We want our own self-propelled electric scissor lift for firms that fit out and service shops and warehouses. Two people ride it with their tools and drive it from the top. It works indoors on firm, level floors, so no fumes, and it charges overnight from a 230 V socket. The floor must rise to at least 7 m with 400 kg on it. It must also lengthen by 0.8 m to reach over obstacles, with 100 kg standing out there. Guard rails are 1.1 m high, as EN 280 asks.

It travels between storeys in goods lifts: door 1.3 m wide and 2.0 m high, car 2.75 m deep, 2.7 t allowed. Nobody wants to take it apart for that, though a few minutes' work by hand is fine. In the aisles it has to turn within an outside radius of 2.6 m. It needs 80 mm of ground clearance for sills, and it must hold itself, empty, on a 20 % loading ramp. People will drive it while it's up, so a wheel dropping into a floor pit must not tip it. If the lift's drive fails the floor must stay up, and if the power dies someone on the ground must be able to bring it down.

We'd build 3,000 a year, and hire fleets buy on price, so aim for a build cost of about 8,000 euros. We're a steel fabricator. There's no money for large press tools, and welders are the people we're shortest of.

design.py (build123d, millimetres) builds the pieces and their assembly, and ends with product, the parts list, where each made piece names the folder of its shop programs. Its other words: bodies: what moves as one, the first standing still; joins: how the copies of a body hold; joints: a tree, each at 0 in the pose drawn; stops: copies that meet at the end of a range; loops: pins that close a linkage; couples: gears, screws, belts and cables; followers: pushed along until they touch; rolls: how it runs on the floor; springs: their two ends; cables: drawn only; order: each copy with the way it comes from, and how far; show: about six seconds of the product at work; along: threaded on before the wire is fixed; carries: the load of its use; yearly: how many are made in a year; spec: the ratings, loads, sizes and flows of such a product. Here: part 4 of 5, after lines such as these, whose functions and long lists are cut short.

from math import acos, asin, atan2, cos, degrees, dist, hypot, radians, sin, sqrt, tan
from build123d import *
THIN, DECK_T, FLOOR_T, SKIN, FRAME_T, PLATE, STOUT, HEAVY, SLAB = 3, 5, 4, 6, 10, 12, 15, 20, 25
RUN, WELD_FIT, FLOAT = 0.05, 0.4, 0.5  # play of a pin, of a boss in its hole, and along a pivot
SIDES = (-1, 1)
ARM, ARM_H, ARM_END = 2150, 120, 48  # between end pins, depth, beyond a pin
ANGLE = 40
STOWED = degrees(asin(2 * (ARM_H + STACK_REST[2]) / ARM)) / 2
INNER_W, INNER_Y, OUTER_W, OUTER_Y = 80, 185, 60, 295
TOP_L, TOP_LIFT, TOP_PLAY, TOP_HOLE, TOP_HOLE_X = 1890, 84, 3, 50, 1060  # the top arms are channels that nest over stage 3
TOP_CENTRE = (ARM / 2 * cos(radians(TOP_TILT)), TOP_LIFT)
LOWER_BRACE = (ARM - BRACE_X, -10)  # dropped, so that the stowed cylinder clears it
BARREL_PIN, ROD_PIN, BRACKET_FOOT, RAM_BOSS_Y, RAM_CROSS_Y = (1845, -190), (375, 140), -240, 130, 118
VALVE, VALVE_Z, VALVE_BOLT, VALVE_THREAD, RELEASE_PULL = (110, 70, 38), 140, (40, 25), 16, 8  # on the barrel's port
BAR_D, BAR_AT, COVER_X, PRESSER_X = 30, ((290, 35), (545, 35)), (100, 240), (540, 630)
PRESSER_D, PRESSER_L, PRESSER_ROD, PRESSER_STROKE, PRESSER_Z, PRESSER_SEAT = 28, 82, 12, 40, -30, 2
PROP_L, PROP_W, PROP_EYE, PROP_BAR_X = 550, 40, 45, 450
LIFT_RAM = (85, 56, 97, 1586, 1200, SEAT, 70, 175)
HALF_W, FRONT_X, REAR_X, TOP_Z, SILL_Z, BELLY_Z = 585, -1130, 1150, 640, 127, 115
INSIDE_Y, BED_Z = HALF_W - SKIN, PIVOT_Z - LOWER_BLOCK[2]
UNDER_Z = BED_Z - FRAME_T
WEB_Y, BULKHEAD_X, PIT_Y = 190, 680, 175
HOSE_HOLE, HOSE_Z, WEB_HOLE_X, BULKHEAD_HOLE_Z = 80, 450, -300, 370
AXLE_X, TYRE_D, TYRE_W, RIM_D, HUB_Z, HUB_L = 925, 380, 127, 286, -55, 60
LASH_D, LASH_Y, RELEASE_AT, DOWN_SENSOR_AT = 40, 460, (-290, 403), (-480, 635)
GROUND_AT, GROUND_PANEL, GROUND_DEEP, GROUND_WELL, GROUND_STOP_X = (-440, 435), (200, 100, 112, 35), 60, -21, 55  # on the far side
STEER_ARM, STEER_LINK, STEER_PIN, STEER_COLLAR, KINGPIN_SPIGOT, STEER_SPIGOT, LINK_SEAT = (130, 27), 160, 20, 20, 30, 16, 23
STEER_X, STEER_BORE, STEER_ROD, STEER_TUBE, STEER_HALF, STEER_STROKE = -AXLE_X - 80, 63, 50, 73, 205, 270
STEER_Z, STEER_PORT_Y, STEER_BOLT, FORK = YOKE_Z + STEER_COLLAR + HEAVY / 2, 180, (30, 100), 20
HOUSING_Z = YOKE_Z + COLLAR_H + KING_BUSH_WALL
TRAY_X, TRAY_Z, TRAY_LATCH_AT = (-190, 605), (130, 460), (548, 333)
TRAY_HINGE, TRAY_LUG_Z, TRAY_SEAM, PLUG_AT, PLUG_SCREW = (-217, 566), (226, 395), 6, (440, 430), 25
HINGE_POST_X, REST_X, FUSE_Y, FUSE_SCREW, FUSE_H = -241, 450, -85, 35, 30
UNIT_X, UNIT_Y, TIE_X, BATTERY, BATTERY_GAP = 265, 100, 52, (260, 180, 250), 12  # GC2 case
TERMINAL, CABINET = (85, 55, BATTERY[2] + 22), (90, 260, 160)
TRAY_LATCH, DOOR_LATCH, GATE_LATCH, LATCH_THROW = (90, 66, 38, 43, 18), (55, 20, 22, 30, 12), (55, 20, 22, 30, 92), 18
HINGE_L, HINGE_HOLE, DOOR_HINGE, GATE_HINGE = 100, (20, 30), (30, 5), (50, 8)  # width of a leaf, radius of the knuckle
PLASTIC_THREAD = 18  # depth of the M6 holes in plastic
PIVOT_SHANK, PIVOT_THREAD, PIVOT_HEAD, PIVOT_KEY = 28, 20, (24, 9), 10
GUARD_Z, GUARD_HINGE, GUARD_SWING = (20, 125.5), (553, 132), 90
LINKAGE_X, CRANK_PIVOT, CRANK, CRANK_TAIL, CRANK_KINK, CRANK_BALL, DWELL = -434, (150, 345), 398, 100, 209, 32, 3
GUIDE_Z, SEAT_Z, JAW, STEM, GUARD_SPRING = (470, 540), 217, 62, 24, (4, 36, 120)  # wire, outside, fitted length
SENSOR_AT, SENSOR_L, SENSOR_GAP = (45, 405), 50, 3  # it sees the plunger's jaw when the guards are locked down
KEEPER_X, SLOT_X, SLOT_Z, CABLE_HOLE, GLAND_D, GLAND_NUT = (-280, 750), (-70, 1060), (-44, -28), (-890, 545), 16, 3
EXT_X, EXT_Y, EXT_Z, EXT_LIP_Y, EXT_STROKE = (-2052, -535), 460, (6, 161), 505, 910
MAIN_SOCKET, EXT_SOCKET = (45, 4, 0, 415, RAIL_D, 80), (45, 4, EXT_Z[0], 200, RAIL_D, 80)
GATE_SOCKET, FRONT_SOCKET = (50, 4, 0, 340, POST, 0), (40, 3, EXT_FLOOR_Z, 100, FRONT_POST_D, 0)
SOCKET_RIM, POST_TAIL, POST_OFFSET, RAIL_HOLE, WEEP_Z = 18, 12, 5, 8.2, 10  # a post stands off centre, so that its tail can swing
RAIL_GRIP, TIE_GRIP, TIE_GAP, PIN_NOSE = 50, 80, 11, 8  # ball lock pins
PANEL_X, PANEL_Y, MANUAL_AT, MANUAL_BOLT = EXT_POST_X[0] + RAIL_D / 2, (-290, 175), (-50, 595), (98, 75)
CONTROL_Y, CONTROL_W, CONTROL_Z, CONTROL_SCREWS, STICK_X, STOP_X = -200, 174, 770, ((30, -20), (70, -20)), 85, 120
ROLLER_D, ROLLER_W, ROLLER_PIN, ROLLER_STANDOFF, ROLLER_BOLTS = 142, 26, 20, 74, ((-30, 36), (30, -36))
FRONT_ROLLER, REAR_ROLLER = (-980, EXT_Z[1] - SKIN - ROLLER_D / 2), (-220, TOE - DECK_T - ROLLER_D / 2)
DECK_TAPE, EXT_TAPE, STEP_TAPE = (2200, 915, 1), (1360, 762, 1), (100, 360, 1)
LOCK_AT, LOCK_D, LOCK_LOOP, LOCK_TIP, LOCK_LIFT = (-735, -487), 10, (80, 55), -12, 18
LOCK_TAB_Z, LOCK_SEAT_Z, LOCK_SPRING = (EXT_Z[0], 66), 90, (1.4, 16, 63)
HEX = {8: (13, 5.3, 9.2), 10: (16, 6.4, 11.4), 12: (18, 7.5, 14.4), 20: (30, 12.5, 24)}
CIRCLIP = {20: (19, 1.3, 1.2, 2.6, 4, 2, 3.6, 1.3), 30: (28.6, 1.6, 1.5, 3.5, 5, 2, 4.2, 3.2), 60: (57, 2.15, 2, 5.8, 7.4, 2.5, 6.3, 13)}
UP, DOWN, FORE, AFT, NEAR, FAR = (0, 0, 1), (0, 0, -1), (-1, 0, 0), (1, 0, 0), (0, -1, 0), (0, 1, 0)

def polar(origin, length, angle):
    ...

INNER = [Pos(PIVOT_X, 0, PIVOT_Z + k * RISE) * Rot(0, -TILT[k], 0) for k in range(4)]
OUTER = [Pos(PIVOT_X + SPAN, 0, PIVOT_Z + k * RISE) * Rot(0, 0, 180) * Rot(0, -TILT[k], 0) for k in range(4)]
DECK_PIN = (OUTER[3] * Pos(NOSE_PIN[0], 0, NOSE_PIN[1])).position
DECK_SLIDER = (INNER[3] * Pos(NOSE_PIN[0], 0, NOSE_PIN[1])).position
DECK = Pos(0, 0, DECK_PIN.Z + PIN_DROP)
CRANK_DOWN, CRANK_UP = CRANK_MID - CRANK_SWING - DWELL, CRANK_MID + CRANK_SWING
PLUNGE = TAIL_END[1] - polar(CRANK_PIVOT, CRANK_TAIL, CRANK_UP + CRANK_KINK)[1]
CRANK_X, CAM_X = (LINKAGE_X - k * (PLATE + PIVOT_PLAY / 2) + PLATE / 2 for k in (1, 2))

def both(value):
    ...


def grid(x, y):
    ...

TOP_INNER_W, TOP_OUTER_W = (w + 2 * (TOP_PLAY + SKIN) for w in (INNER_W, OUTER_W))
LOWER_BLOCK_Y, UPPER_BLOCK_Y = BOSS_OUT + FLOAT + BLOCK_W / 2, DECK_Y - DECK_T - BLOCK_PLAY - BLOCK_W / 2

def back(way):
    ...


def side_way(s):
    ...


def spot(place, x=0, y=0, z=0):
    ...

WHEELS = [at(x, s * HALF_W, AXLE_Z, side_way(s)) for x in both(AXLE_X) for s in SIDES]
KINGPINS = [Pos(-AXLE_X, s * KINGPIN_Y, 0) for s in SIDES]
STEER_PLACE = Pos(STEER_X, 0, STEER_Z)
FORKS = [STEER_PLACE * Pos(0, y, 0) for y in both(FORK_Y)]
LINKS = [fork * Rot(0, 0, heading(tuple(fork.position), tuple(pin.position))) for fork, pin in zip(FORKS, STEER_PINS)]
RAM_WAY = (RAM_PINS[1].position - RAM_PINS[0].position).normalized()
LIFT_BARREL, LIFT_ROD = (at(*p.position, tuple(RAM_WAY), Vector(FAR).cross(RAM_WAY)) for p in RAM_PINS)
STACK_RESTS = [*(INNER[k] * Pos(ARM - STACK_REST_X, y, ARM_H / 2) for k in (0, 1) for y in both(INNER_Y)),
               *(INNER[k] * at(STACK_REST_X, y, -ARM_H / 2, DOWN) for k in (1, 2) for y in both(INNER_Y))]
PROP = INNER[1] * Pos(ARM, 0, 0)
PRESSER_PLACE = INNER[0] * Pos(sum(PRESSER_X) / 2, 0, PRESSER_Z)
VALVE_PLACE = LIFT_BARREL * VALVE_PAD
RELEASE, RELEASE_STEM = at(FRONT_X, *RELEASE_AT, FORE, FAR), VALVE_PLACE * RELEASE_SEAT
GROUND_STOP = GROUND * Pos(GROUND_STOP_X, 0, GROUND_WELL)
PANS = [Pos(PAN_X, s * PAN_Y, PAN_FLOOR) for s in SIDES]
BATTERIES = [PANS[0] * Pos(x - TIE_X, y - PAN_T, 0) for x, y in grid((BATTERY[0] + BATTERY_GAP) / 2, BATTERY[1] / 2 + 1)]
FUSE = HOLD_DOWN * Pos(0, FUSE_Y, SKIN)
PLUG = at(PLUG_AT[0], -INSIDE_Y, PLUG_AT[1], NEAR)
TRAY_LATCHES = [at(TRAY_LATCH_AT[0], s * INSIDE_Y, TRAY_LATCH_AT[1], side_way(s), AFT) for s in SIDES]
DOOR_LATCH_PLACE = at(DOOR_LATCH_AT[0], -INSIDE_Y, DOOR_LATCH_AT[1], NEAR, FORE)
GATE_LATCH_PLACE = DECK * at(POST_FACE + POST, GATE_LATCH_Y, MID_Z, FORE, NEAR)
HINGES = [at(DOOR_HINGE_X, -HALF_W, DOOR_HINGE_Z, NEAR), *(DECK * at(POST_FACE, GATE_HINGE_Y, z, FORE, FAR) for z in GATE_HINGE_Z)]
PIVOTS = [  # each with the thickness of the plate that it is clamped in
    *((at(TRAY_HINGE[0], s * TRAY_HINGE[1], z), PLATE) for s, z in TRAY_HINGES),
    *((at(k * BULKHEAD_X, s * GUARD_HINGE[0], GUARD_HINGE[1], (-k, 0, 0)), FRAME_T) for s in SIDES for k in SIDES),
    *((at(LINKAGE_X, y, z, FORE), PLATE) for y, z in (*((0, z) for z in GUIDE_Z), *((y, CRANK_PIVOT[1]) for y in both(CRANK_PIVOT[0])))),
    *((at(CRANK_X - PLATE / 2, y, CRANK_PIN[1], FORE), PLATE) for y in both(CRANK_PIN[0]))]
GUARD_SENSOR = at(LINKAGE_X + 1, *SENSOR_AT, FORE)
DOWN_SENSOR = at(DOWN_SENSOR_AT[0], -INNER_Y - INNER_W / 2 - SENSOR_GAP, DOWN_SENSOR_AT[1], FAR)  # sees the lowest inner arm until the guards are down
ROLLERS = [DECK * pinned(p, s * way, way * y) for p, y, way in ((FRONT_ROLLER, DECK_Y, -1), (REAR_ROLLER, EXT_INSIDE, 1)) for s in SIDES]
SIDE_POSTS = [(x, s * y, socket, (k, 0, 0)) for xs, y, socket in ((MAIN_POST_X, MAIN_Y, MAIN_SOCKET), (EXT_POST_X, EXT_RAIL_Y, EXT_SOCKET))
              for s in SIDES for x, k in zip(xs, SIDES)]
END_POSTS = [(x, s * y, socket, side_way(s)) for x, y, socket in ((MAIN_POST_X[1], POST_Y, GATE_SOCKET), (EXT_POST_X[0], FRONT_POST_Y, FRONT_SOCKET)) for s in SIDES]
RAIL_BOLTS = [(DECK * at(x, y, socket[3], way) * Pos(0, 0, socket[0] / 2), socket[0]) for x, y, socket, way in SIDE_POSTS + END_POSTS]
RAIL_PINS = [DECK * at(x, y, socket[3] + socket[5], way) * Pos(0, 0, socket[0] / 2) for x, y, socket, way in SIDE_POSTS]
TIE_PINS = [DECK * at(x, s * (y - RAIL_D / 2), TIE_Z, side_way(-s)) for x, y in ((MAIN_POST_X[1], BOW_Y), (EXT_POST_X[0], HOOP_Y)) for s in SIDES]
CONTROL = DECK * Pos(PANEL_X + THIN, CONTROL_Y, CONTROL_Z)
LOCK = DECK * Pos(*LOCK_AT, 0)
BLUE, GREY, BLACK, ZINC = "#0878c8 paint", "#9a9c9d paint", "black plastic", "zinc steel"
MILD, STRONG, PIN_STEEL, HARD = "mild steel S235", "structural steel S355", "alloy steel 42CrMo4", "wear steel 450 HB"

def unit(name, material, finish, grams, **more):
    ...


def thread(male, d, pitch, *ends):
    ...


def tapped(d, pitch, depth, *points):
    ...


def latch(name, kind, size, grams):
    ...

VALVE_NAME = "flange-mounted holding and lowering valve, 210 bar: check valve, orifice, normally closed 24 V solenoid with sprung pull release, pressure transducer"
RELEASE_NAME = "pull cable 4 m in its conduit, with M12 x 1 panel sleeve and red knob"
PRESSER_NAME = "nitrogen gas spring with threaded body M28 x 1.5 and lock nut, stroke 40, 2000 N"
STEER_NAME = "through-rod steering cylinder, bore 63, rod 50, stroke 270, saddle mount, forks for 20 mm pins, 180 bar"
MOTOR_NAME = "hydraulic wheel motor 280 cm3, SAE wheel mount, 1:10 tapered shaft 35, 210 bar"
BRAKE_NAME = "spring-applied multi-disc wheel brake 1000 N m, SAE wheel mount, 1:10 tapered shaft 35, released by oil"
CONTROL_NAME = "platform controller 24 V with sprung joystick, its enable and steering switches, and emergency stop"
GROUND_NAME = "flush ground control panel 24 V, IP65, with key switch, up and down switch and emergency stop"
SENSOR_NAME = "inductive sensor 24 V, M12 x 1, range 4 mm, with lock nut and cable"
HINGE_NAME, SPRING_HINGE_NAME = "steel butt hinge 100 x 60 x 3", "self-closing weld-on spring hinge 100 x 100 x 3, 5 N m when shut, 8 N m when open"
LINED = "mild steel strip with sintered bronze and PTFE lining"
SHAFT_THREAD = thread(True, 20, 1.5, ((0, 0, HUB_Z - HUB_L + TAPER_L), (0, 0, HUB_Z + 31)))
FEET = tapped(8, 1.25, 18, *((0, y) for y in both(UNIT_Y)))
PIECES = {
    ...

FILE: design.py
    "Steering cylinder barrel": unit(STEER_NAME, "steel", "black paint", 9500, threads=thread(False, 12, 1.75, *(
        [(x, y, UNDER_Z - STEER_Z - d) for d in (0, 22)] for x, y in grid(*STEER_BOLT)))),
    "Steering cylinder rod": unit(STEER_NAME, "steel, hard chromed", "chrome", 12500),
    "Lowering valve": unit(VALVE_NAME, "aluminium", "black paint", 1100),
    "Release stem": unit(VALVE_NAME, "steel", ZINC, 12),
    "Release sleeve": unit(RELEASE_NAME, "steel", ZINC, 35, threads=thread(True, 12, 1, ((0, 0, 0), (0, 0, -40)))),
    "Emergency lowering knob": unit(RELEASE_NAME, "PA6", "red plastic", 20),
    "Angle sensor": unit("arm angle sensor 24 V, two channels, IP67", "aluminium", "aluminium", 500),
    "Presser body": unit(PRESSER_NAME, "steel", "blackened steel", 330, threads=thread(True, PRESSER_D, 1.5, ((0, 0, 0), (0, 0, PRESSER_SEAT + FRAME_T)))),
    "Presser rod": unit(PRESSER_NAME, "steel, nitrided", "chrome", 53),
    "Wheel motor": unit(MOTOR_NAME, "cast iron", "black paint", 10000),
    "Wheel motor shaft": unit(MOTOR_NAME, "steel", ZINC, 1000, threads=SHAFT_THREAD),
    "Brake": unit(BRAKE_NAME, "cast iron", "black paint", 12500),
    "Brake shaft": unit(BRAKE_NAME, "steel", ZINC, 1000, threads=SHAFT_THREAD),
    "Battery": unit("deep-cycle lead battery GC2, 6 V 225 Ah", "PP", "dark red plastic", 28000),
    "Charger": unit("double-insulated battery charger 230 V to 24 V 25 A, with fused mains inlet and fused leads", "aluminium", "black paint", 4500, threads=FEET),
    "Ground controller": unit("lift controller 24 V 300 A with contactor, 10 A control fuse, descent alarm, and cut-outs for tilt, for guards not down when raised, "
                              "and for overload at 110 % by cylinder pressure and arm angle", "aluminium", "black paint", 4000, threads=FEET),
    "Ground panel": unit(GROUND_NAME, "PC-ABS", BLACK, 900, threads=tapped(6, 1, -PLASTIC_THREAD, *grid(*GROUND_PANEL[2:]))),
    "Ground stop": unit(GROUND_NAME, "PA6", "red plastic", 20),

    "Power unit": unit("hydraulic power unit 24 V 3300 W, 12 l tank, with lift, drive and steering valves, drive relief 210 bar, lift relief 200 bar, steering relief 80 bar, "
                       "brake-release hand pump and freewheel valve", "steel", "black paint", 43000, threads=tapped(8, 1.25, 18, *((-UNIT_X, y) for y in both(UNIT_Y)), (TIE_X, 0))),
    "Battery disconnect": unit("two-pole battery disconnect plug 175 A", "PC", "red plastic", 250, threads=tapped(6, 1, -PLASTIC_THREAD, *((x, 0) for x in both(PLUG_SCREW)))),
    "Battery fuse": unit("covered fuse holder with 200 A 48 V strip fuse", "PA6-GF30", BLACK, 150, threads=tapped(6, 1, PLASTIC_THREAD, *((0, y) for y in both(FUSE_SCREW)))),
    **{name: unit(SENSOR_NAME, "brass", "nickel", 45, threads=thread(True, 12, 1, ((0, 0, 0), (0, 0, 1 - PLATE)))) for name in ("Guard sensor", "Down-limit sensor")},
    "Platform controller": unit(CONTROL_NAME, "PC-ABS", BLACK, 1200, threads=thread(False, 6, 1, *(
        [(x, s * (CONTROL_W / 2 - d), z) for d in (0, PLASTIC_THREAD)] for s in SIDES for x, z in CONTROL_SCREWS))),
    "Joystick": unit(CONTROL_NAME, "PA6", BLACK, 150),
    "Emergency stop": unit(CONTROL_NAME, "PA6", "red plastic", 20),
    "Manual box": unit("weatherproof document case 335 x 250 x 45", "PP", BLACK, 600, threads=thread(False, 6, 1, *(((0, y, z), (PLASTIC_THREAD, y, z)) for y, z in grid(*MANUAL_BOLT)))),
    **latch("Door latch", "flush slam latch 55 x 20, sprung bolt", DOOR_LATCH, 65),
    **latch("Tray latch", "flush slam latch 90 x 66, sprung bolt", TRAY_LATCH, 150),
    **latch("Gate latch", "flush slam latch 55 x 20, long bolt on a 4 N spring", GATE_LATCH, 140),
    "Door hinge fixed leaf": unit(HINGE_NAME, MILD, ZINC, 100),
    "Door hinge moving leaf": unit(HINGE_NAME, MILD, ZINC, 80),
    "Gate hinge fixed leaf": unit(SPRING_HINGE_NAME, MILD, BLUE, 210),
    "Gate hinge moving leaf": unit(SPRING_HINGE_NAME, MILD, BLUE, 160),
    "Roller": unit("nylon wheel 142 x 26, bore 20, plain bearing, 350 kg", "PA6", "white plastic", 460),
    "Glide": unit("push-in nylon glide 18 x 7.5, ribbed stem 8 x 10", "PA6", "white plastic", 3),
    **{f"{name} grip tape": unit(f"self-adhesive anti-slip tape, {size[0]} x {size[1]}", "PVC", "#77797b plastic", grams)
       for name, size, grams in (("Deck", DECK_TAPE, 2200), ("Extension", EXT_TAPE, 1100), ("Step", STEP_TAPE, 40))},
    **{name: unit(f"push-button quick-release pin 8, grip {grip}, with locking balls and T handle, stainless", "stainless steel 304", "stainless steel", grams)
       for name, grip, grams in (("Rail pin", RAIL_GRIP, 37), ("Tie pin", TIE_GRIP, 49))},
    "Wear pad": unit("self-adhesive wear pad 70 x 22 x 2", "rubber", "black rubber", 4),
    "Bush": unit("flanged composite bush 40 x 44 x 40, flange 53", LINED, "tin-plated steel", 91),
    "Tray bush": unit("flanged composite bush 16 x 18 x 12, flange 24", LINED, "tin-plated steel", 6),
    "Link bush": unit("PTFE-lined plain bush, bore 20, outside 23, 20 long", LINED, "tin-plated steel", 15),
    "Top bush": unit("flanged composite bush 30 x 34 x 26, flange 42", LINED, "tin-plated steel", 47),
    "Nose bush": unit("flanged composite bush 30 x 34 x 16, flange 42", LINED, "tin-plated steel", 31),
    "Kingpin bush": unit("flanged composite bush 60 x 65 x 32.5, flange 75", LINED, "tin-plated steel", 145),
    **{f"{name} grommet": unit(f"rubber grommet for a {hole} mm hole, {t} mm plate", "rubber", "black rubber", grams, flexible=True)
       for name, hole, t, grams in (("Web", HOSE_HOLE, PLATE, 29), ("Bulkhead", HOSE_HOLE, FRAME_T, 26))},
    "Cable gland": {"bought": "GLAND M16"},
    "Gland nut": unit("lock nut M16 x 1.5 for a cable gland, 19 across flats, 3 thick", "brass", "nickel", 3, threads=tapped(GLAND_D, 1.5, GLAND_NUT, (0, 0))),
    **{f"Circlip {d}": unit(f"shaft circlip DIN 471 {d} x {t}, groove {floor} x {width}", "spring steel", "blackened spring steel", grams, flexible=True)
       for d, (floor, width, t, *_, grams) in CIRCLIP.items()},
    "Spring pin": unit("slotted spring pin ISO 8752 8 x 60, heavy duty", "spring steel", "blackened spring steel", 14),
    "Short spring pin": unit("slotted spring pin ISO 8752 8 x 50, heavy duty", "spring steel", "blackened spring steel", 12),
    "Lock cross pin": unit("slotted spring pin ISO 8752 3 x 20, heavy duty", "spring steel", "blackened spring steel", 1),
    "Hub nut": unit("self-locking nut ISO 10512 M20 x 1.5", "steel", ZINC, 65, threads=tapped(20, 1.5, HEX[20][2], (0, 0))),
    "Pad washer": unit("large washer ISO 7093 M6, 6.4 x 18 x 1.6", "steel", ZINC, 3),
    "Hub washer": unit("large washer ISO 7093 M20, 21 x 60 x 4", "steel", ZINC, 78),
    **{name: {"bought": size} for name, size in {  # a screw without a lock nut goes in with thread locker, which no join names
        "Nut M12": "ISO7040 M12", "Nut M10": "ISO7040 M10", "Nut M8": "ISO7040 M8", "Bolt M12": "ISO4017 M12x30", "Short bolt M12": "ISO4017 M12x25",
        "Roller bolt": "ISO4017 M10x30", "Unit bolt": "ISO4017 M8x16", "Valve bolt": "ISO4017 M8x50", "Sensor bolt": "ISO4017 M8x50", "Stringer bolt": "ISO4017 M8x20",
        "Rail bolt": "ISO4017 M8x65", "Post bolt": "ISO4017 M10x70", "Stop screw": "ISO4762 M12x25", "Button screw": "ISO7380 M6x20",
        "Rivet": "RIVET 5x9", "Hold-down rod": "ROD M10x290", "Lock washer": "ISO7089 M10"}.items()},
}
PIECES["Base boss"]["folder"], PIECES["Inner arm 2"]["folder"] = "outer_boss", "inner_arm_1"
PIECES["Pivot bolt"]["threads"] = thread(True, 12, 1.75, ((0, 0, PIVOT_THREAD - PIVOT_SHANK), (0, 0, -PIVOT_SHANK)))

# How they go together, the welds by MIG; each step also names its joins and the body that its copies move with.
# Every weldment is painted, and its bores reamed, before a bush, bolt or unit goes in
ORDER, JOINS, BODIES = [], [], {"chassis": []}


def ids(text):
    """'Web-1/2, Belly plate-1' gives Web-1, Web-2 and Belly plate-1."""
    return [f"{name}-{k}" for name, _, numbers in (item.rpartition("-") for item in text.split(", ") if item) for k in numbers.split("/")]


def put(text, way=UP, on="", join="weld", travel=400, body=None):
    """One step: copies or an @group come from a way, or along a list of moves, and are joined to the copies in on."""
    names = [text] if text[0] == "@" else ids(text)
    JOINS.extend([a, b, join] for a in ids(text) for b in ids(on))
    if body:
        BODIES.setdefault(body, []).extend(names)
    return {"put": names, **({"path": way} if isinstance(way, list) else {"from": list(way), "travel": travel})}


def group(name, *steps, body=None):
    """What is built aside; copies without a body of their own go to the one named."""
    placed = {copy for members in BODIES.values() for copy in members}
    if body:
        BODIES.setdefault(body, []).extend(c for step in steps for c in step["put"] if c[0] != "@" and c not in placed)
    ORDER.append({"group": name, "steps": list(steps)})


def steps(*more):
    ORDER.extend(more)


def way_of(place):
    return tuple(place.z_axis.direction)


def from_below(s, inward):
    return [[0, -s * inward, 0], [0, 0, -500]]


PAIR = ((1, NEAR, -1), (2, FAR, 1))  # the number, way and side of two copies
SIDE_PLATE, DECK_SIDE, EXT_SIDE = ({1: f"Left {name}-1", 2: f"Right {name}-1"} for name in ("side plate", "deck side", "extension side"))


def pivot(k, way=None, nut=None, body=None):
    """Pivot bolt k and its nut, along the axis unless their paths are given."""
    axis = way_of(PIVOTS[k - 1][0])
    return put(f"Pivot bolt-{k}", way or axis, travel=60, body=body), put(f"Nut M12-{k}", nut or back(axis), travel=20, body=body)


for i, out, s in PAIR:
    lugs = f"Tray lug-{2 * i - 1}/{2 * i}"
    group(f"side {i}", put(SIDE_PLATE[i]), put(f"Hinge post-{i}, Stop tab-{('1/3', '2')[i - 1]}", back(out), SIDE_PLATE[i]), put(lugs, back(out), f"{SIDE_PLATE[i]}, Hinge post-{i}"))
    group(f"lug {i}", put(f"Pivot lug-{i}"), put(f"Base boss-{i}", out, f"Pivot lug-{i}"), put(f"Kingpin stay-{i}", out, f"Pivot lug-{i}"))
steps(put("Belly plate-1"), put("Web-1/2", UP, "Belly plate-1"), put("Crank plate-1", FORE, "Belly plate-1, Web-1/2"), put("Spring seat-1", FORE, "Crank plate-1"),
      put("Rear plate-1", AFT, "Belly plate-1, Web-1/2"), *(put(f"Rear bulkhead-{i}", out, f"Web-{i}") for i, out, s in PAIR),
      *(put(f"Axle plate-{i}", out, f"Rear bulkhead-{i}") for i, out, s in PAIR), put("Tray rest-1/2", DOWN, "Belly plate-1"), put("Rest bar-1", UP, "Web-1/2"),
      put("Bed plate-1", UP, "Web-1/2, Crank plate-1, Rear plate-1, Rear bulkhead-1/2, Axle plate-1/2"), put("Front bulkhead-1", DOWN, "Bed plate-1"),
      put("Centre lug-1, Track-1/2, Sensor bracket-1", UP, "Bed plate-1"), *(put(f"@lug {i}") for i, out, s in PAIR),
      *(put(f"Kingpin housing-{i}", UP, f"Bed plate-1, Kingpin stay-{i}") for i, out, s in PAIR), *(put(f"@side {i}", out) for i, out, s in PAIR),
      put("Front plate-1", FORE, "Bed plate-1, Left side plate-1, Right side plate-1, Kingpin stay-1/2"), put("Release bracket-1", DOWN, "Front plate-1"), put("Bolt M12-17/18", FORE),
      put("Web grommet-1/2", FAR, travel=40), put("Web grommet-3/4", NEAR, travel=40), put("Bulkhead grommet-1/2", FORE, travel=40),
      put("Tray pad-1/2", DOWN), put("Pad washer-1/2/3/4", FORE, travel=60), put("Button screw-21/22/23/24", FORE, travel=60), put("Down-limit sensor-1", NEAR, travel=60),
      put("Release sleeve-1, Emergency lowering knob-1", FORE), put("Ground panel-1, Ground stop-1", from_below(1, 40)), put("Button screw-25/26/27/28", FAR))
JOINS += [*([f"{name}-{i}", "Bed plate-1", "weld"] for i, out, s in PAIR for name in ("Pivot lug", "Hinge post")),
          *([SIDE_PLATE[i], other, "weld"] for i, out, s in PAIR for other in ids(f"Bed plate-1, Front bulkhead-1, Rear bulkhead-{i}, Rear plate-1, Kingpin stay-{i}"))]

# Steering and wheels
for i, out, s in PAIR:
    steps(put(f"Kingpin bush-{2 * i - 1}", [[0, 0, 40], [0, -s * 80, 0], [0, 0, 200]], f"Kingpin housing-{i}", "press"), put(f"Kingpin bush-{2 * i}", DOWN, f"Kingpin housing-{i}", "press"))
    group(f"yoke {i}", put(f"Yoke-{i}"), put(f"Kingpin-{i}, Steering pin-{i}", UP, f"Yoke-{i}"), put(f"Wheel motor-{i}", back(out)),
          put(f"Bolt M12-{4 * i - 3}/{4 * i - 2}/{4 * i - 1}/{4 * i}", back(out)), body=f"yoke {i}")
    ORDER[-1]["steps"][2]["put"].append(f"Wheel motor shaft-{i}")
    BODIES[f"yoke {i}"] += ids(f"Circlip 60-{i}, Circlip 20-{i}")
    group(f"link {i}", put(f"Steering link-{i}"), put(f"Link bush-{2 * i - 1}/{2 * i}", UP, f"Steering link-{i}", "press"), body=f"link {i}")
group("steering cylinder", put("Steering cylinder barrel-1, Steering cylinder rod-1"), *(put(f"@link {i}", out) for i, out, s in PAIR),
      put("Fork pin-1/2", body="steering rod"), put("Circlip 20-7/9", DOWN, body="steering rod"), put("Circlip 20-8/10", body="steering rod"))
BODIES["steering rod"].append("Steering cylinder rod-1")
group("steering", put("@steering cylinder"), *(put(f"@yoke {i}", DOWN) for i, out, s in PAIR), put("Circlip 20-1/2"))
steps(put("@steering", DOWN, travel=600), put("Short bolt M12-3/4/5/6"), *(put(f"Circlip 60-{i}", [[0, 0, 20], [0, -s * 80, 0], [0, 0, 200]], f"Kingpin-{i}", "snap") for i, out, s in PAIR))
for i, out, s in PAIR:
    steps(put(f"Brake-{i}, Brake shaft-{i}", from_below(s, 45)), put(f"Bolt M12-{4 * i + 5}/{4 * i + 6}/{4 * i + 7}/{4 * i + 8}", from_below(s, 175)))
SHAFTS = ids("Wheel motor shaft-1/2, Brake shaft-1/2")
for i, place in enumerate(WHEELS, 1):
    out = way_of(place)
    group(f"wheel {i}", put(f"Wheel centre-{i}"), put(f"Tyre base-{i}", back(out), f"Wheel centre-{i}", "overmould"),
          put(f"Tread-{i}", out, f"Tyre base-{i}", "overmould"), body=f"wheel {i}")
    steps(put(f"@wheel {i}", out), put(f"Hub washer-{i}", out, body=f"wheel {i}"), put(f"Hub nut-{i}", out, body=f"wheel {i}"))
    BODIES[f"wheel {i}"].append(SHAFTS[i - 1])

# Pothole guards
group("plunger", put("Plunger-1", body="plunger"), put("Spring cap-1", DOWN, "Plunger-1", body="plunger"), put("Plunger spring-1", DOWN))
steps(put("@plunger", [[0, 0, 18], [-60, 0, 0], [0, 0, 500]]), *pivot(9), *pivot(10), put("Guard sensor-1", AFT, travel=40))
for i, out, s in PAIR:
    group(f"guard {i}", put(f"Pothole guard-{i}"), put(f"Guard lug-{2 * i - 1}/{2 * i}, Guard finger-{i}, Guard catch-{i}", back(out), f"Pothole guard-{i}"), body=f"guard {i}")
    steps(put(f"Crank-{i}", [[-60, 0, 0], [0, 0, -400]], body=f"crank {i}"), *pivot(10 + i), put(f"@guard {i}", DOWN), *pivot(3 + 2 * i), *pivot(4 + 2 * i), *pivot(12 + i, body=f"crank {i}"))

# Trays and service door
group("hold-down", put("Hold-down-1"), put("Battery fuse-1"), put("Button screw-19/20", DOWN), body="tray 1")
# The batteries are clamped under the hold-down as well as resting in the pan
TRAY_LOAD = {1: [put("Battery-1/2/3/4", UP, "Tray pan-1", "rests"), put("@hold-down"), put("Hold-down rod-1"), put("Nut M10-9", DOWN), put("Nut M10-10"), put("Charger-1"),
                 put("Unit bolt-1/2", DOWN), put("Battery disconnect-1", FAR, travel=60), put("Button screw-9/10", NEAR)],
             2: [put("Power unit-1, Ground controller-1"), put("Unit bolt-3/4/5/6/7", DOWN)]}
for i, out, s in PAIR:
    group(f"tray {i}", put(f"Tray door-{i}"), put(f"Tray pan-{i}", back(out), f"Tray door-{i}"), put(f"Tray cheek-{i}", FORE, f"Tray door-{i}, Tray pan-{i}"),
          put(f"Tray leaf-{2 * i - 1}/{2 * i}", FORE, f"Tray door-{i}, Tray cheek-{i}"), *(put(f"Tray bush-{k}", DOWN, f"Tray leaf-{k}", "press", 40) for k in (2 * i - 1, 2 * i)),
          *TRAY_LOAD[i], body=f"tray {i}")
    steps(put(f"@tray {i}", out, travel=600), *(step for k in (2 * i - 1, 2 * i) for step in pivot(k, [[0, 0, 45], *from_below(s, 70)], [[0, 0, -20], *from_below(s, 70)])),
          put(f"Tray latch body-{i}, Tray latch bolt-{i}", [[0, -s * 30, 0], [20, 0, 0], [0, 0, -400]]), put(f"Button screw-{2 * i - 1}/{2 * i}", out, body=f"tray {i}"))
    BODIES[f"tray {i}"].append(f"Tray latch body-{i}")
steps(put("Service door-1", NEAR, body="service door"), put("Door hinge fixed leaf-1, Door hinge moving leaf-1", NEAR), put("Rivet-1/2", NEAR, body="service door"), put("Rivet-3/4", NEAR),
      put("Door latch body-1, Door latch bolt-1", from_below(-1, 40)), put("Button screw-5/6", NEAR, body="service door"))
BODIES["service door"] += ids("Door hinge moving leaf-1, Door latch body-1")


# Scissor stack
def inner_arms(k, tubes, late="", bosses=(), threaded=()):
    """The two arms of stage k go over its cross tubes, and take their bosses."""
    near, far = ids(f"Inner arm {k}-1/2")
    arms = [put(near, NEAR, tubes), *([put(late, FAR, near)] if late else []), *threaded, put(far, FAR, f"{tubes}, {late}")]
    return arms + [put(f"Inner boss-{2 * j + i}", out, f"Inner arm {k}-{i}") for j in bosses for i, out, s in PAIR]


def rests(k, *pairs):
    return [put(f"Stack rest-{2 * j + i}", way_of(STACK_RESTS[2 * j]), f"Inner arm {k}-{i}") for j in pairs for i in (1, 2)]

def bushes(tubes, bosses=()):
    return [*(put(f"Bush-{2 * t - 2 + i}", out, f"Cross tube-{t}", "press") for t in tubes for i, out, s in PAIR),
            *(put(f"Bush-{12 + 2 * b + i}", side_way((-1) ** (b + i - 1)), f"Inner boss-{b}", "press", 60) for b in bosses for i in (1, 2))]


def brackets(name, tube, brace):
    return [put(f"Cross tube-{tube}"), *(put(f"{name}-{i}", out, f"Cross tube-{tube}") for i, out, s in PAIR), put(f"Brace-{brace}", NEAR, f"{name}-1/2"),
            *(put(f"Cylinder boss-{2 * brace - 2 + i}", out, f"{name}-{i}") for i, out, s in PAIR)]


NORMAL = way_of(INNER[0])
group("frame 1", *brackets("Lower bracket", 1, 1), *inner_arms(1, "Cross tube-1, Brace-1", bosses=(0, 2)), put("Cross bar-1/2, Cover plate-1", NORMAL, "Inner arm 1-1/2"),
      put("Presser plate-1", back(NORMAL), "Inner arm 1-1/2"), *rests(1, 0), *bushes((1,), (1, 2, 5, 6)), put("Angle sensor-1", NEAR), put("Sensor bolt-1/2", NEAR),
      put("Presser body-1, Presser rod-1", NORMAL), body="frame 1")
PROP_STEPS = put("Prop collar-1", FAR, "Cross tube-3"), put("Safety prop-1", FAR, body="prop"), put("Prop collar-2", FAR, "Cross tube-3")
group("frame 2", put("Cross tube-2"), *inner_arms(2, "Cross tube-2", "Cross tube-3", (1,), PROP_STEPS), put("Cross bar-3", back(NORMAL), "Inner arm 2-1/2"), *rests(2, 1, 2),
      *bushes((2, 3), (3, 4)), put("Wear pad-3", NEAR, "Inner arm 2-2", "glue", 60), body="frame 2")
group("frame 3", *brackets("Upper bracket", 4, 2), *inner_arms(3, "Cross tube-4, Brace-2", "Cross tube-5/7"), *rests(3, 3), *bushes((4, 5, 7)),
      put("Wear pad-4", NEAR, "Inner arm 3-2", "glue", 60), body="frame 3")
group("lift cylinder", put("Lift cylinder barrel-1, Lift cylinder rod-1"),
      *(put(f"Bush-{24 + 2 * j + i}", out, f"Lift cylinder {end}-1", "press", body=end) for j, end in ((1, "barrel"), (2, "rod")) for i, out, s in PAIR),
      put("Lowering valve-1, Release stem-1", way_of(VALVE_PLACE)), put("Valve bolt-1/2/3/4", way_of(VALVE_PLACE)), body="barrel")


def top_arm(kind, i, out, lugs, normal):
    """The lugs, boss, nose and rest of a top arm."""
    arm, pair = f"Top {kind} arm-{i}", f"Top lug-{lugs + 2 * i - 1}/{lugs + 2 * i}"
    return [put(pair, normal, arm), put(f"Top {kind} boss-{i}", out, pair), put(f"{kind.title()} nose-{i}", normal, arm), put(f"Top rest-{lugs // 2 + i}", back(normal), arm)]


group("frame 4", put("Cross tube-6"), *(put(f"Top inner arm-{i}", out, "Cross tube-6") for i, out, s in PAIR),
      *(step for i, out, s in PAIR for step in top_arm("inner", i, out, 0, way_of(INNER[3]))), put("Upper axle-1", NEAR, "Inner nose-1/2", travel=1200),
      *(put(f"Axle collar-{i}", out, "Upper axle-1") for i, out, s in PAIR), *bushes((6,)),
      *(put(f"Top bush-{2 * i - j}", back(out) if j == 0 else out, f"Top inner boss-{i}", "press", 60) for i, out, s in PAIR for j in (0, 1)), body="frame 4")
for k in range(4):
    for i, out, s in PAIR:
        if k < 3:
            arm = f"Outer arm {k + 1}-{i}"
            pad = [put(f"Wear pad-{k}", out, arm, "glue")] if k and i == 1 else []
            doubler = [] if k else [put(f"Doubler-{i}", out, arm)]
            parts = [put(arm), *doubler, put(f"Outer boss-{6 * k + i}/{6 * k + 2 + i}/{6 * k + 4 + i}", out, arm), *pad]
        else:
            parts = [put(f"Top outer arm-{i}"), put(f"Outer boss-{18 + i}", out, f"Top outer arm-{i}"), *top_arm("outer", i, out, 4, way_of(OUTER[3])),
                     put(f"Nose bush-{i}", back(out), f"Outer nose-{i}", "press")]
        group(f"arm {2 * k + i}", *parts, body=f"arms {k + 1}")


def cross_pin(boss, pin, k):
    return put(f"Spring pin-{boss}", tuple(OUTER[k].x_axis.direction), f"Outer boss-{boss}, {pin}", "press", 100, f"arms {k + 1}")


def end_pin(number, k, boss):
    return [put(f"End pin-{number}", NEAR, travel=800, body=f"arms {k + 1}"), *(cross_pin(boss + i, f"End pin-{number}", k) for i in (0, 1))]


group("arms 1", put("Lower axle-1", body="arms 1"), *(put(f"@arm {i}", out) for i, out, s in PAIR), *(cross_pin(i, "Lower axle-1", 0) for i in (1, 2)),
      *(put(f"Lower slide block-{i}", out, body=f"lower slide {i}") for i, out, s in PAIR))
steps(put("@frame 1"), put("End pin-1", NEAR, travel=1000), *(put(f"Spring pin-{20 + i}", AFT, f"Base boss-{i}, End pin-1", "press", 100) for i in (1, 2)),
      put("@arms 1", AFT, travel=2400))
for k in range(4):
    if k:
        steps(put(f"@frame {k + 1}", travel=1600), *end_pin(2 * k, k - 1, 6 * k - 1), *(put(f"@arm {2 * k + i}", out) for i, out, s in PAIR), *end_pin(2 * k + 1, k, 6 * k + 1))
    for i, out, s in PAIR:
        if k < 2:
            steps(put(f"Centre pin-{2 * k + i}", out, body=f"arms {k + 1}"), cross_pin(6 * k + 2 + i, f"Centre pin-{2 * k + i}", k))
        if k == 3:
            steps(put(f"Top centre pin-{i}", out, body="arms 4"),
                  put(f"Short spring pin-{i}", tuple(OUTER[3].x_axis.direction), f"Top outer boss-{i}, Top centre pin-{i}", "press", 100, "arms 4"))
    if k == 2:
        steps(*end_pin(8, k, 6 * k + 3), put("@lift cylinder", tuple(RAM_WAY), travel=3000))
        for j, body in ((1, "frame 1"), (2, "frame 3")):
            steps(put(f"Cylinder pin-{j}", NEAR, body=body), *(put(f"Spring pin-{22 + boss}", tuple(INNER[0].x_axis.direction), f"Cylinder boss-{boss}, Cylinder pin-{j}", "press", 100, body)
                                                              for boss in (2 * j - 1, 2 * j)))

# Platform
for i in range(1, 5):
    group(f"axle {i}", put(f"Roller plate-{i}"), put(f"Roller axle-{i}", way_of(ROLLERS[i - 1]), f"Roller plate-{i}"), body="deck" if i < 3 else "extension")


def roller(i):
    inward, bolts = way_of(ROLLERS[i - 1]), f"{2 * i - 1}/{2 * i}"
    return [put(f"@axle {i}", [[0, -112 * inward[1], 0], [0, 0, 300]]), put(f"Roller bolt-{bolts}", back(inward)), put(f"Nut M10-{bolts}", inward, travel=60),
            put(f"Roller-{i}", inward, body=f"roller {i}"), put(f"Circlip 20-{2 + i}", inward), put(f"Glide-{i}", inward, f"Roller axle-{i}", "press", 40)]


def rail_bolts(body, *numbers):
    ways = {k: way_of(RAIL_BOLTS[k - 1][0]) for k in numbers}
    return [step for k, way in ways.items() for step in (put(f"Rail bolt-{k}", way, travel=80, body=body), put(f"Nut M8-{k}", back(way), travel=40, body=body))]


group("gate", put("Gate hoop-1"), put("Gate bar-1, Gate toe board-1", AFT, "Gate hoop-1"), put("Stop tab-4", FORE, "Gate hoop-1"),
      *(put(f"Gate hinge fixed leaf-{j}, Gate hinge moving leaf-{j}", FORE) for j in (1, 2)))
BODIES["gate"] = ids("Gate hoop-1, Gate bar-1, Gate toe board-1, Stop tab-4, Gate hinge moving leaf-1/2, Gate latch body-1")
HANG_GATE = put("@gate", FORE), put("Gate latch body-1, Gate latch bolt-1", AFT), put("Button screw-7/8", FORE, body="gate")
for i, out, s in PAIR:
    group(f"rear frame {i}", put(f"Gate post-{i}"), put(f"Post cap-{i}", UP, f"Gate post-{i}"), put(f"Rear mid rail-{i}", out, f"Gate post-{i}"),
          put(f"Rear bow-{i}", out, f"Gate post-{i}, Rear mid rail-{i}"), *(HANG_GATE if s > 0 else ()), body=f"rear frame {i}")
    group(f"gate socket {i}", put(f"Gate socket-{i}"), put(f"Post sleeve-{2 * i - 1}/{2 * i}", AFT, f"Gate socket-{i}"), body="deck")
    JOINS += [[f"Gate socket-{i}", "Deck floor-1", "weld"], [f"Gate hinge moving leaf-{i}", "Gate hoop-1", "weld"], [f"Gate hinge fixed leaf-{i}", "Gate post-2", "weld"],
              [f"Main socket-{2 * i - 1}", "Front beam-1", "weld"]]
BODIES["rear frame 2"] += ids("Gate hinge fixed leaf-1/2")
group("deck", put("Deck floor-1"), put("Deck lug-1/2/3/4", DOWN, "Deck floor-1"), *(put(DECK_SIDE[i], out, "Deck floor-1") for i, out, s in PAIR),
      put("Front beam-1", FORE, "Deck floor-1, Left deck side-1, Right deck side-1, Deck lug-1/2/3/4"),
      put("Deck rib-1/2", [[0, 0, -20], [1700, 0, 0]], "Deck floor-1, Left deck side-1, Right deck side-1"), put("Stringer-1/2", DOWN, "Deck floor-1, Deck rib-2"),
      *(put(f"Main socket-{2 * i - 1}/{2 * i}, Stop block-{i}", UP, f"Deck floor-1, {DECK_SIDE[i]}") for i, out, s in PAIR), *(put(f"@gate socket {i}") for i, out, s in PAIR),
      *(put(f"Toe web-{i}", UP, f"Deck floor-1, Main socket-{2 * i}, Gate socket-{i}") for i, out, s in PAIR), put("Deck grip tape-1", UP, "Deck floor-1", "glue"),
      put("Cable gland-1", travel=40), put("Gland nut-1", [[0, 0, -20], [0, -100, 0], [0, 0, -300]]), *roller(1), *roller(2), body="deck")
steps(*(put(f"Upper slide block-{i}", out, body=f"upper slide {i}") for i, out, s in PAIR), put("@deck", [[-500, 0, 0], [0, 0, 400]]),
      *(put(f"Deck pin-{i}", [[0, -s * 80, 0], [0, 0, -300], [-1200, 0, 0]], body="deck") for i, out, s in PAIR),
      put("Circlip 30-1/4", FAR, travel=60, body="deck"), put("Circlip 30-2/3", NEAR, travel=60, body="deck"),
      put("Rear panel-1", AFT, body="deck"), put("Post bolt-1/2/3/4, Stringer bolt-1/2", AFT, body="deck"), put("Nut M10-11/12/13/14", FORE, body="deck"),
      put("@rear frame 1", travel=1200), put("@rear frame 2", travel=1200), put("Nut M8-9/10", FORE, body="deck"),
      *(put(f"Rail bolt-{8 + i}", out, travel=80, body="deck") for i, out, s in PAIR))
group("extension", put("Extension floor-1"), *(put(EXT_SIDE[i], out, "Extension floor-1") for i, out, s in PAIR),
      *(put(f"Extension socket-{2 * i - 1}/{2 * i}", out, EXT_SIDE[i]) for i, out, s in PAIR), put("Lock tab-1/2", NEAR, EXT_SIDE[1]),
      put("Sill-1", UP, f"Extension floor-1, {EXT_SIDE[1]}, {EXT_SIDE[2]}"), *(put(f"Gusset-{i}", UP, f"Sill-1, {EXT_SIDE[i]}") for i, out, s in PAIR),
      put("Extension front-1", FORE, "Extension floor-1, Left extension side-1, Right extension side-1"), put("Front socket-1/2", UP, "Extension front-1, Extension floor-1"),
      put("Extension grip tape-1", UP, "Extension floor-1", "glue"), *roller(3), *roller(4), put("Lock spring-1", NEAR), put("Lock washer-1", NEAR, body="lock"), body="extension")
group("front frame", put("Front mid rail-1"), put("Front post-1/2", DOWN, "Front mid rail-1"), put("Front rail-1", UP, "Front mid rail-1", travel=600),
      put("Front panel-1", AFT, "Front rail-1, Front mid rail-1"), put("Control ledge-1", AFT, "Front panel-1"), put("Control tongue-1", AFT, "Control ledge-1"),
      put("Manual box-1", AFT), put("Button screw-15/16/17/18", FORE), body="front frame")
group("control box", put("Control guard-1"), put("Platform controller-1, Joystick-1, Emergency stop-1", AFT),
      *(put(f"Button screw-{9 + 2 * i}/{10 + 2 * i}", out, travel=60) for i, out, s in PAIR), body="control box")
steps(put("@extension", [[-148, 0, 0], [0, 0, 1300]]), put("Lock pin-1", body="lock"), put("Lock cross pin-1/2", [[-35, 0, 0], [0, -30, 0], [0, 0, 300]], "Lock pin-1", "press", body="lock"),
      put("@front frame", travel=1100), *rail_bolts("extension", 11, 12), put("@control box", travel=500))
for i, out, s in PAIR:
    steps(put(f"Stop screw-{2 * i - 1}/{2 * i}", [[0, s * 73, 0], [0, 0, 300]], body="extension"), put(f"Nut M12-{2 * i + 13}/{2 * i + 14}", back(out), body="extension"))
    group(f"main rail {i}", put(f"Main rail-{i}"), put(f"Main mid rail-{i}", DOWN, f"Main rail-{i}"),
          put(f"Lanyard anchor-{2 * i - 1}/{2 * i}", UP, f"Main rail-{i}, Main mid rail-{i}", travel=200), body=f"main rail {i}")
    group(f"extension rail {i}", put(f"Extension rail-{i}"), put(f"Extension mid rail-{i}", DOWN, f"Extension rail-{i}", travel=600), body=f"extension rail {i}")
    for j, (name, body) in enumerate((("main", "deck"), ("extension", "extension"))):
        posts, tie = (4 * j + 2 * i - 1, 4 * j + 2 * i), 2 * j + i
        steps(put(f"@{name} rail {i}", travel=1100), *rail_bolts(body, *posts), *(put(f"Rail pin-{k}", way_of(RAIL_PINS[k - 1]), travel=70, body=f"rail pin {k}") for k in posts),
              put(f"Tie pin-{tie}", back(out), travel=100, body=f"tie pin {tie}"))
group("ladder", put("Ladder plate-1"), put("Ladder side-1/2", AFT, "Ladder plate-1"), put("Step-1/2/3", AFT, "Ladder side-1/2"),
      *(put(f"Step grip tape-{k}", UP, f"Step-{k}", "glue", 100) for k in (1, 2, 3)))
steps(put("@ladder", AFT), put("Short bolt M12-1/2", AFT))
# The moving parts of bought units
for body, copy in {"rod": "Lift cylinder rod-1", "tray latch 1": "Tray latch bolt-1", "tray latch 2": "Tray latch bolt-2", "door latch": "Door latch bolt-1",
                   "gate latch": "Gate latch bolt-1", "joystick": "Joystick-1", "emergency stop": "Emergency stop-1", "ground stop": "Ground stop-1",
                   "presser": "Presser rod-1", "emergency lowering": "Emergency lowering knob-1", "valve release": "Release stem-1"}.items():
    for members in BODIES.values():
        if copy in members:
            members.remove(copy)
    BODIES.setdefault(body, []).append(copy)


# How they move
def hinge(moves, on, point, axis=FAR, **more):
    return {"name": moves, "type": "hinge", "on": on, "moves": moves, "at": list(point), "axis": list(axis), **more}


def slide(moves, on, point, axis, low, high, **more):
    return {**hinge(moves, on, point, axis, **more), "type": "slide", "range": [low, high]}


def loop(a, b, point, axis=FAR):
    return {"between": [a, b], "at": list(point), "axis": list(axis)}


def ram_length(angle):
    return dist(BARREL_PIN, polar(ROD_PIN, 2 * ARM * sin(radians(angle)), 90 - angle))


def pulled(moves, on, place, travel, **more):
    return slide(moves, on, spot(place), way_of(place), 0, travel, **more)


def fold(socket):
    """The angle at which a post lies on the end of its socket's slot."""
    r, floor, edge = socket[4] / 2, socket[4] / 2 + FLOAT, socket[0] / 2 - POST_OFFSET
    return 90 + degrees(acos(r / hypot(floor, edge)) - atan2(edge, floor))


def folds(moves, on, post, axis, after, leans=0):
    x, y, socket, _ = post
    return hinge(moves, on, spot(DECK, x, y, socket[3]), axis, range=[-leans, fold(socket)], after=after)


def pins_out(ties, *posts):
    return {**{f"tie pin {k}": TIE_PULL for k in ties}, **{f"rail pin {k}": RAIL_PULL for k in posts}}


def sprung(moves, on, place, name):
    return slide(moves, on, spot(place), back(place.x_axis.direction), 0, LATCH_THROW, holds_by=ids(name))


LOWERED, RAISED = ram_length(STOWED) - ram_length(ANGLE), LIFT_RAM[3] + LIFT_RAM[4] - ram_length(ANGLE)
TIE_PULL, RAIL_PULL = TIE_GRIP + PIN_NOSE + 2, RAIL_GRIP + PIN_NOSE + 2
FRONT_FREE, REAR_FREE = pins_out((3, 4)), {**pins_out((1, 2)), "gate latch": LATCH_THROW}
FRONT_DOWN, GATE_DOWN = {**FRONT_FREE, "front frame": fold(FRONT_SOCKET)}, {**REAR_FREE, "rear frame 2": fold(GATE_SOCKET)}
ENDS_DOWN = {**FRONT_DOWN, **GATE_DOWN, "rear frame 1": fold(GATE_SOCKET)}
SIDE_RAILS = [f"{name} rail {i}" for name in ("main", "extension") for i in (1, 2)]
LEFT, RIGHT = both(STEER_STROKE / 2)
CENTRES = [*(spot(p, ARM / 2) for p in INNER[:3]), spot(INNER[3], TOP_CENTRE[0], 0, TOP_LIFT)]
TRAY_SWING = 2 * degrees(atan2(TRAY_X[0] - TRAY_HINGE[0], HALF_W - TRAY_HINGE[1]))
JOINTS = [
    hinge("frame 1", "chassis", spot(INNER[0])), hinge("arms 1", "frame 1", CENTRES[0]),
    *(j for k in (1, 2, 3) for j in (hinge(f"frame {k + 1}", f"arms {k}", spot(INNER[k])), hinge(f"arms {k + 1}", f"frame {k}", spot(OUTER[k])))),
    hinge("deck", "arms 4", DECK_PIN), hinge("barrel", "frame 1", spot(LIFT_BARREL)),
    slide("rod", "barrel", spot(LIFT_ROD), RAM_WAY, LOWERED, RAISED, name="lift", holds_by=ids("Lift cylinder barrel-1, Lift cylinder rod-1")),
    hinge("prop", "frame 2", spot(PROP), range=[0, 360 - 2 * degrees(atan2((PROP_W + BAR_D) / 2, PROP_BAR_X))], holds_by="hand"),
    pulled("emergency lowering", "chassis", RELEASE, RELEASE_PULL), pulled("valve release", "barrel", RELEASE_STEM, RELEASE_PULL, holds_by=ids("Lowering valve-1, Release stem-1")),
    pulled("presser", "frame 1", PRESSER_PLACE, PRESSER_STROKE, holds_by=ids("Presser body-1, Presser rod-1")),
    slide("ground stop", "chassis", spot(GROUND_STOP), NEAR, 0, 5, holds_by=ids("Ground panel-1, Ground stop-1")),
    # The rests and the lift cylinder's stroke end the travel of the slide blocks, and the steering cylinder's stroke the turn of the yokes.
    *(slide(f"lower slide {i}", "chassis", spot(OUTER[0], 0, -s * LOWER_BLOCK_Y), AFT, -514, 497) for i, out, s in PAIR),
    *(slide(f"upper slide {i}", "deck", DECK_SLIDER + Vector(0, s * UPPER_BLOCK_Y), AFT, -477, 398) for i, out, s in PAIR),
    *(hinge(f"yoke {i}", "chassis", spot(KINGPINS[i - 1], z=HOUSING_Z + 50), UP) for i, out, s in PAIR),
    slide("steering rod", "chassis", spot(STEER_PLACE), FAR, LEFT, RIGHT, name="steer", holds_by=ids("Steering cylinder barrel-1, Steering cylinder rod-1")),
    *(hinge(f"link {i}", "steering rod", spot(FORKS[i - 1]), UP) for i, out, s in PAIR),

    *(hinge(f"wheel {i}", f"yoke {i}" if i < 3 else "chassis", spot(p, z=-TYRE_W / 2)) for i, p in enumerate(WHEELS, 1)),
    slide("plunger", "chassis", (CRANK_X, 0, GUIDE_Z[0]), DOWN, 0, PLUNGE + 1),
    *(j for i, out, s in PAIR for j in (
        hinge(f"crank {i}", "chassis", (CRANK_X, s * CRANK_PIVOT[0], CRANK_PIVOT[1]), (s, 0, 0), range=[0, CRANK_UP - CRANK_DOWN + 0.5]),
        hinge(f"guard {i}", "chassis", (0, s * GUARD_HINGE[0], GUARD_HINGE[1]), (-s, 0, 0), range=[0, GUARD_SWING + 0.5]),
        hinge(f"tray {i}", "chassis", (TRAY_HINGE[0], s * TRAY_HINGE[1], TRAY_LUG_Z[1]), (0, 0, s), range=[0, TRAY_SWING], after={f"tray latch {i}": LATCH_THROW}),
        sprung(f"tray latch {i}", f"tray {i}", TRAY_LATCHES[i - 1], f"Tray latch body-{i}, Tray latch bolt-{i}"))),
    # The service door opens until its rivet heads meet, and the gate until it meets the side of the deck.
    hinge("service door", "chassis", spot(HINGES[0], z=DOOR_HINGE[1]), UP, range=[0, 172], after={"door latch": LATCH_THROW}),
    sprung("door latch", "service door", DOOR_LATCH_PLACE, "Door latch body-1, Door latch bolt-1"),
    hinge("gate", "rear frame 2", spot(HINGES[1], z=GATE_HINGE[1]), DOWN, range=[0, 123], after={"gate latch": LATCH_THROW},
          holds_by=ids("Gate hinge fixed leaf-1, Gate hinge moving leaf-1")),  # the hinges' springs shut it
    sprung("gate latch", "gate", GATE_LATCH_PLACE, "Gate latch body-1, Gate latch bolt-1"),
    slide("extension", "deck", spot(DECK, FRONT_ROLLER[0], 0, FRONT_ROLLER[1]), AFT, 0, EXT_STROKE, after={"lock": LOCK_LIFT}),
    slide("lock", "extension", spot(LOCK, z=LOCK_SEAT_Z), UP, 0, LOCK_LIFT),
    *(hinge(f"roller {i}", "deck" if i < 3 else "extension", spot(p, z=ROLLER_STANDOFF + ROLLER_W / 2)) for i, p in enumerate(ROLLERS, 1)),
    *(pulled(f"rail pin {k}", SIDE_RAILS[(k - 1) // 2], p, RAIL_PULL, comes_out=True) for k, p in enumerate(RAIL_PINS, 1)),
    *(pulled(f"tie pin {k}", f"rear frame {k}" if k < 3 else "front frame", p, TIE_PULL, comes_out=True) for k, p in enumerate(TIE_PINS, 1)),
    folds("front frame", "extension", END_POSTS[2], FAR, FRONT_FREE),
    folds("rear frame 2", "deck", END_POSTS[1], NEAR, REAR_FREE), folds("rear frame 1", "deck", END_POSTS[0], NEAR, GATE_DOWN, leans=16),
    *(j for i, out, s in PAIR for j in (
        folds(f"extension rail {i}", "extension", SIDE_POSTS[2 * i + 2], (s, 0, 0), {**FRONT_DOWN, **pins_out((), 2 * i + 3, 2 * i + 4)}),
        folds(f"main rail {i}", "deck", SIDE_POSTS[2 * i - 2], (s, 0, 0),
              {**ENDS_DOWN, **pins_out((), 2 * i - 1, 2 * i, 2 * i + 3, 2 * i + 4), f"extension rail {i}": fold(EXT_SOCKET)}))),
    pulled("control box", "extension", CONTROL, 500, loose=True),  # lifted off and carried before the rails are folded
    hinge("joystick", "control box", spot(CONTROL, STICK_X), range=[-15, 15], holds_by=ids("Platform controller-1, Joystick-1")),
    slide("emergency stop", "control box", spot(CONTROL, STOP_X, -55), DOWN, 0, 5, holds_by=ids("Platform controller-1, Emergency stop-1")),
]
LOOPS = [
    *(loop(f"frame {k + 1}", f"arms {k + 1}", CENTRES[k]) for k in (1, 2, 3)), loop("rod", "frame 3", spot(LIFT_ROD)),
    *(loop(f"link {i}", f"yoke {i}", spot(LINKS[i - 1], STEER_LINK), UP) for i, out, s in PAIR),
    *(one for i, out, s in PAIR for one in (
        loop(f"lower slide {i}", "arms 1", spot(OUTER[0], 0, -s * LOWER_BLOCK_Y)), loop(f"upper slide {i}", "frame 4", DECK_SLIDER + Vector(0, s * UPPER_BLOCK_Y)))),
]


# Cables and hoses
# They run taut between their clips; the clips, the end fittings and the slack loop at each pivot are left out
LOW_LEAD, BUNDLE_Z = 20, TRAY_Z[1] - 32  # what swings out with a tray passes under the side plate
ROUND_CHANNEL_Y, ROOF_Y = OUTER_Y + TOP_OUTER_W / 2 + 10, OUTER_Y - 25  # the control cable's way onto the far top arm


def on(body, place, *points):
    return [(body, Vector(spot(place, *p))) for p in points]


def cable(d, *runs, finish="black rubber"):
    """At each point it lies along the longer of its two spans."""
    bodies, points = zip(*(station for run in runs for station in run))
    spans = [b - a for a, b in zip(points, points[1:])]
    ways = [max(spans[max(k - 1, 0):k + 1], key=abs).normalized() for k in range(len(points))]
    return {"d": d, "finish": finish, "through": [[body, list(p), list(way)] for body, p, way in zip(bodies, points, ways)]}


def lead(body, place, x, y, z, rise=40):
    """Rises from a terminal or port."""
    return on(body, place, (x, y, z), (x, y, z + rise))


def pole(battery, s):
    return lead("tray 1", BATTERIES[battery], s * TERMINAL[0], s * TERMINAL[1], TERMINAL[2], LOW_LEAD)


def cabinet(i, x, y):
    return lead(f"tray {i}", PANS[i - 1], UNIT_X + x, y, CABINET[2])


def lane(k):
    """The place of a line in its bundle."""
    return Pos(k % 3 * 14 - 14, k % 3 * 14 - 14, k // 3 * 13 - 20)


def past_hinge(k, i=2):
    s = SIDES[i - 1]
    return on(f"tray {i}", lane(k), (0, s * 470, BUNDLE_Z), (-150, s * 450, BUNDLE_Z)) + on("chassis", lane(k), (-190, s * 400, BUNDLE_Z), (WEB_HOLE_X, s * 300, HOSE_Z))


def to_tunnel(k, i=2):
    return past_hinge(k, i) + on("chassis", lane(k), (WEB_HOLE_X, SIDES[i - 1] * 130, HOSE_Z))


def to_front(k):
    return past_hinge(k) + on("chassis", lane(k), (-500, 250, HOSE_Z), *((x - BULKHEAD_X, WEB_Y / 2, BULKHEAD_HOLE_Z) for x in (50, -60)))


def up_frame(k, y, end):
    return to_tunnel(k) + on("chassis", Pos(0, y, BED_Z), (-340, 0, -30), (-390, 0, 15), (-900, 0, 15)) + on("frame 1", INNER[0], (190, y, -42), (end, y, -48))


def port(k):
    return lead("tray 2", PANS[1], -95 + k % 3 * 35, 90 - k // 3 * 45, 220)


def along_frame(y):
    """Under the brace, between the lower brackets."""
    return on("frame 1", INNER[0], (LOWER_BRACE[0], y, -62), (1760, y, -125))


def to_valve(k, y, x, z=VALVE[2] / 2):
    face = VALVE[1] / 2 if y > 0 else -VALVE[1] / 2
    return up_frame(k, y, 1150) + along_frame(y) + on("barrel", VALVE_PLACE, (x, y, z), (x, face, z))


def fuse(s):
    return lead("tray 1", FUSE, 0, s * FUSE_SCREW, FUSE_H, LOW_LEAD)


CABLE_Y, POLES = (INNER_Y + INNER_W / 2 + OUTER_Y - OUTER_W / 2) / 2, ((-1, "black rubber"), (1, "red rubber"))
CABLES = [
    *(cable(12, pole(a, 1), pole(b, -1)[::-1]) for a, b in ((0, 1), (1, 3), (3, 2))),
    cable(12, pole(2, 1), fuse(1)[::-1], finish="red rubber"),
    *(line for s, colour in POLES for line in (
        cable(12, fuse(-1) if s > 0 else pole(0, -1), on("tray 1", PLUG, (-80, 9 * s, -14), (-36, 9 * s, -14)), finish=colour),
        cable(6, cabinet(1, 12 * s, -110), on("tray 1", PLUG, (12 * s, -55, -14), (12 * s, -20, -14)), finish=colour),
        cable(12, on("tray 1", PLUG, (12 * s, 0, -28), (12 * s, 0, -70)), to_tunnel(10 + s, 1), to_tunnel(10 + s)[::-1], cabinet(2, 12 * s, 110)[::-1], finish=colour),
        cable(12, cabinet(2, 12 * s, -110), lead("tray 2", PANS[1], 160 + 15 * s, 0, 192)[::-1], finish=colour),
        cable(4, cabinet(2, 32 * s, 115), to_valve(7 + s, 3 * s - 59, 5 * s - 25), finish=colour))),
    cable(10, cabinet(2, -32, -110), port(12)[::-1]),  # valve harness
    cable(5, cabinet(2, -32, 100), to_tunnel(1), on("chassis", GUARD_SENSOR, (0, 0, -SENSOR_L - 30), (0, 0, -SENSOR_L))),
    cable(5, cabinet(2, -32, 115), to_tunnel(2), on("chassis", Pos(0, 0, BED_Z), (-340, -150, -30), (-380, -150, 15), (-400, -200, 15), (DOWN_SENSOR_AT[0], -310, 15)),
          on("chassis", DOWN_SENSOR, (0, 0, -SENSOR_L - 30), (0, 0, -SENSOR_L))),
    cable(5, cabinet(2, -32, 85), to_valve(10, -82, 25)),  # pressure transducer
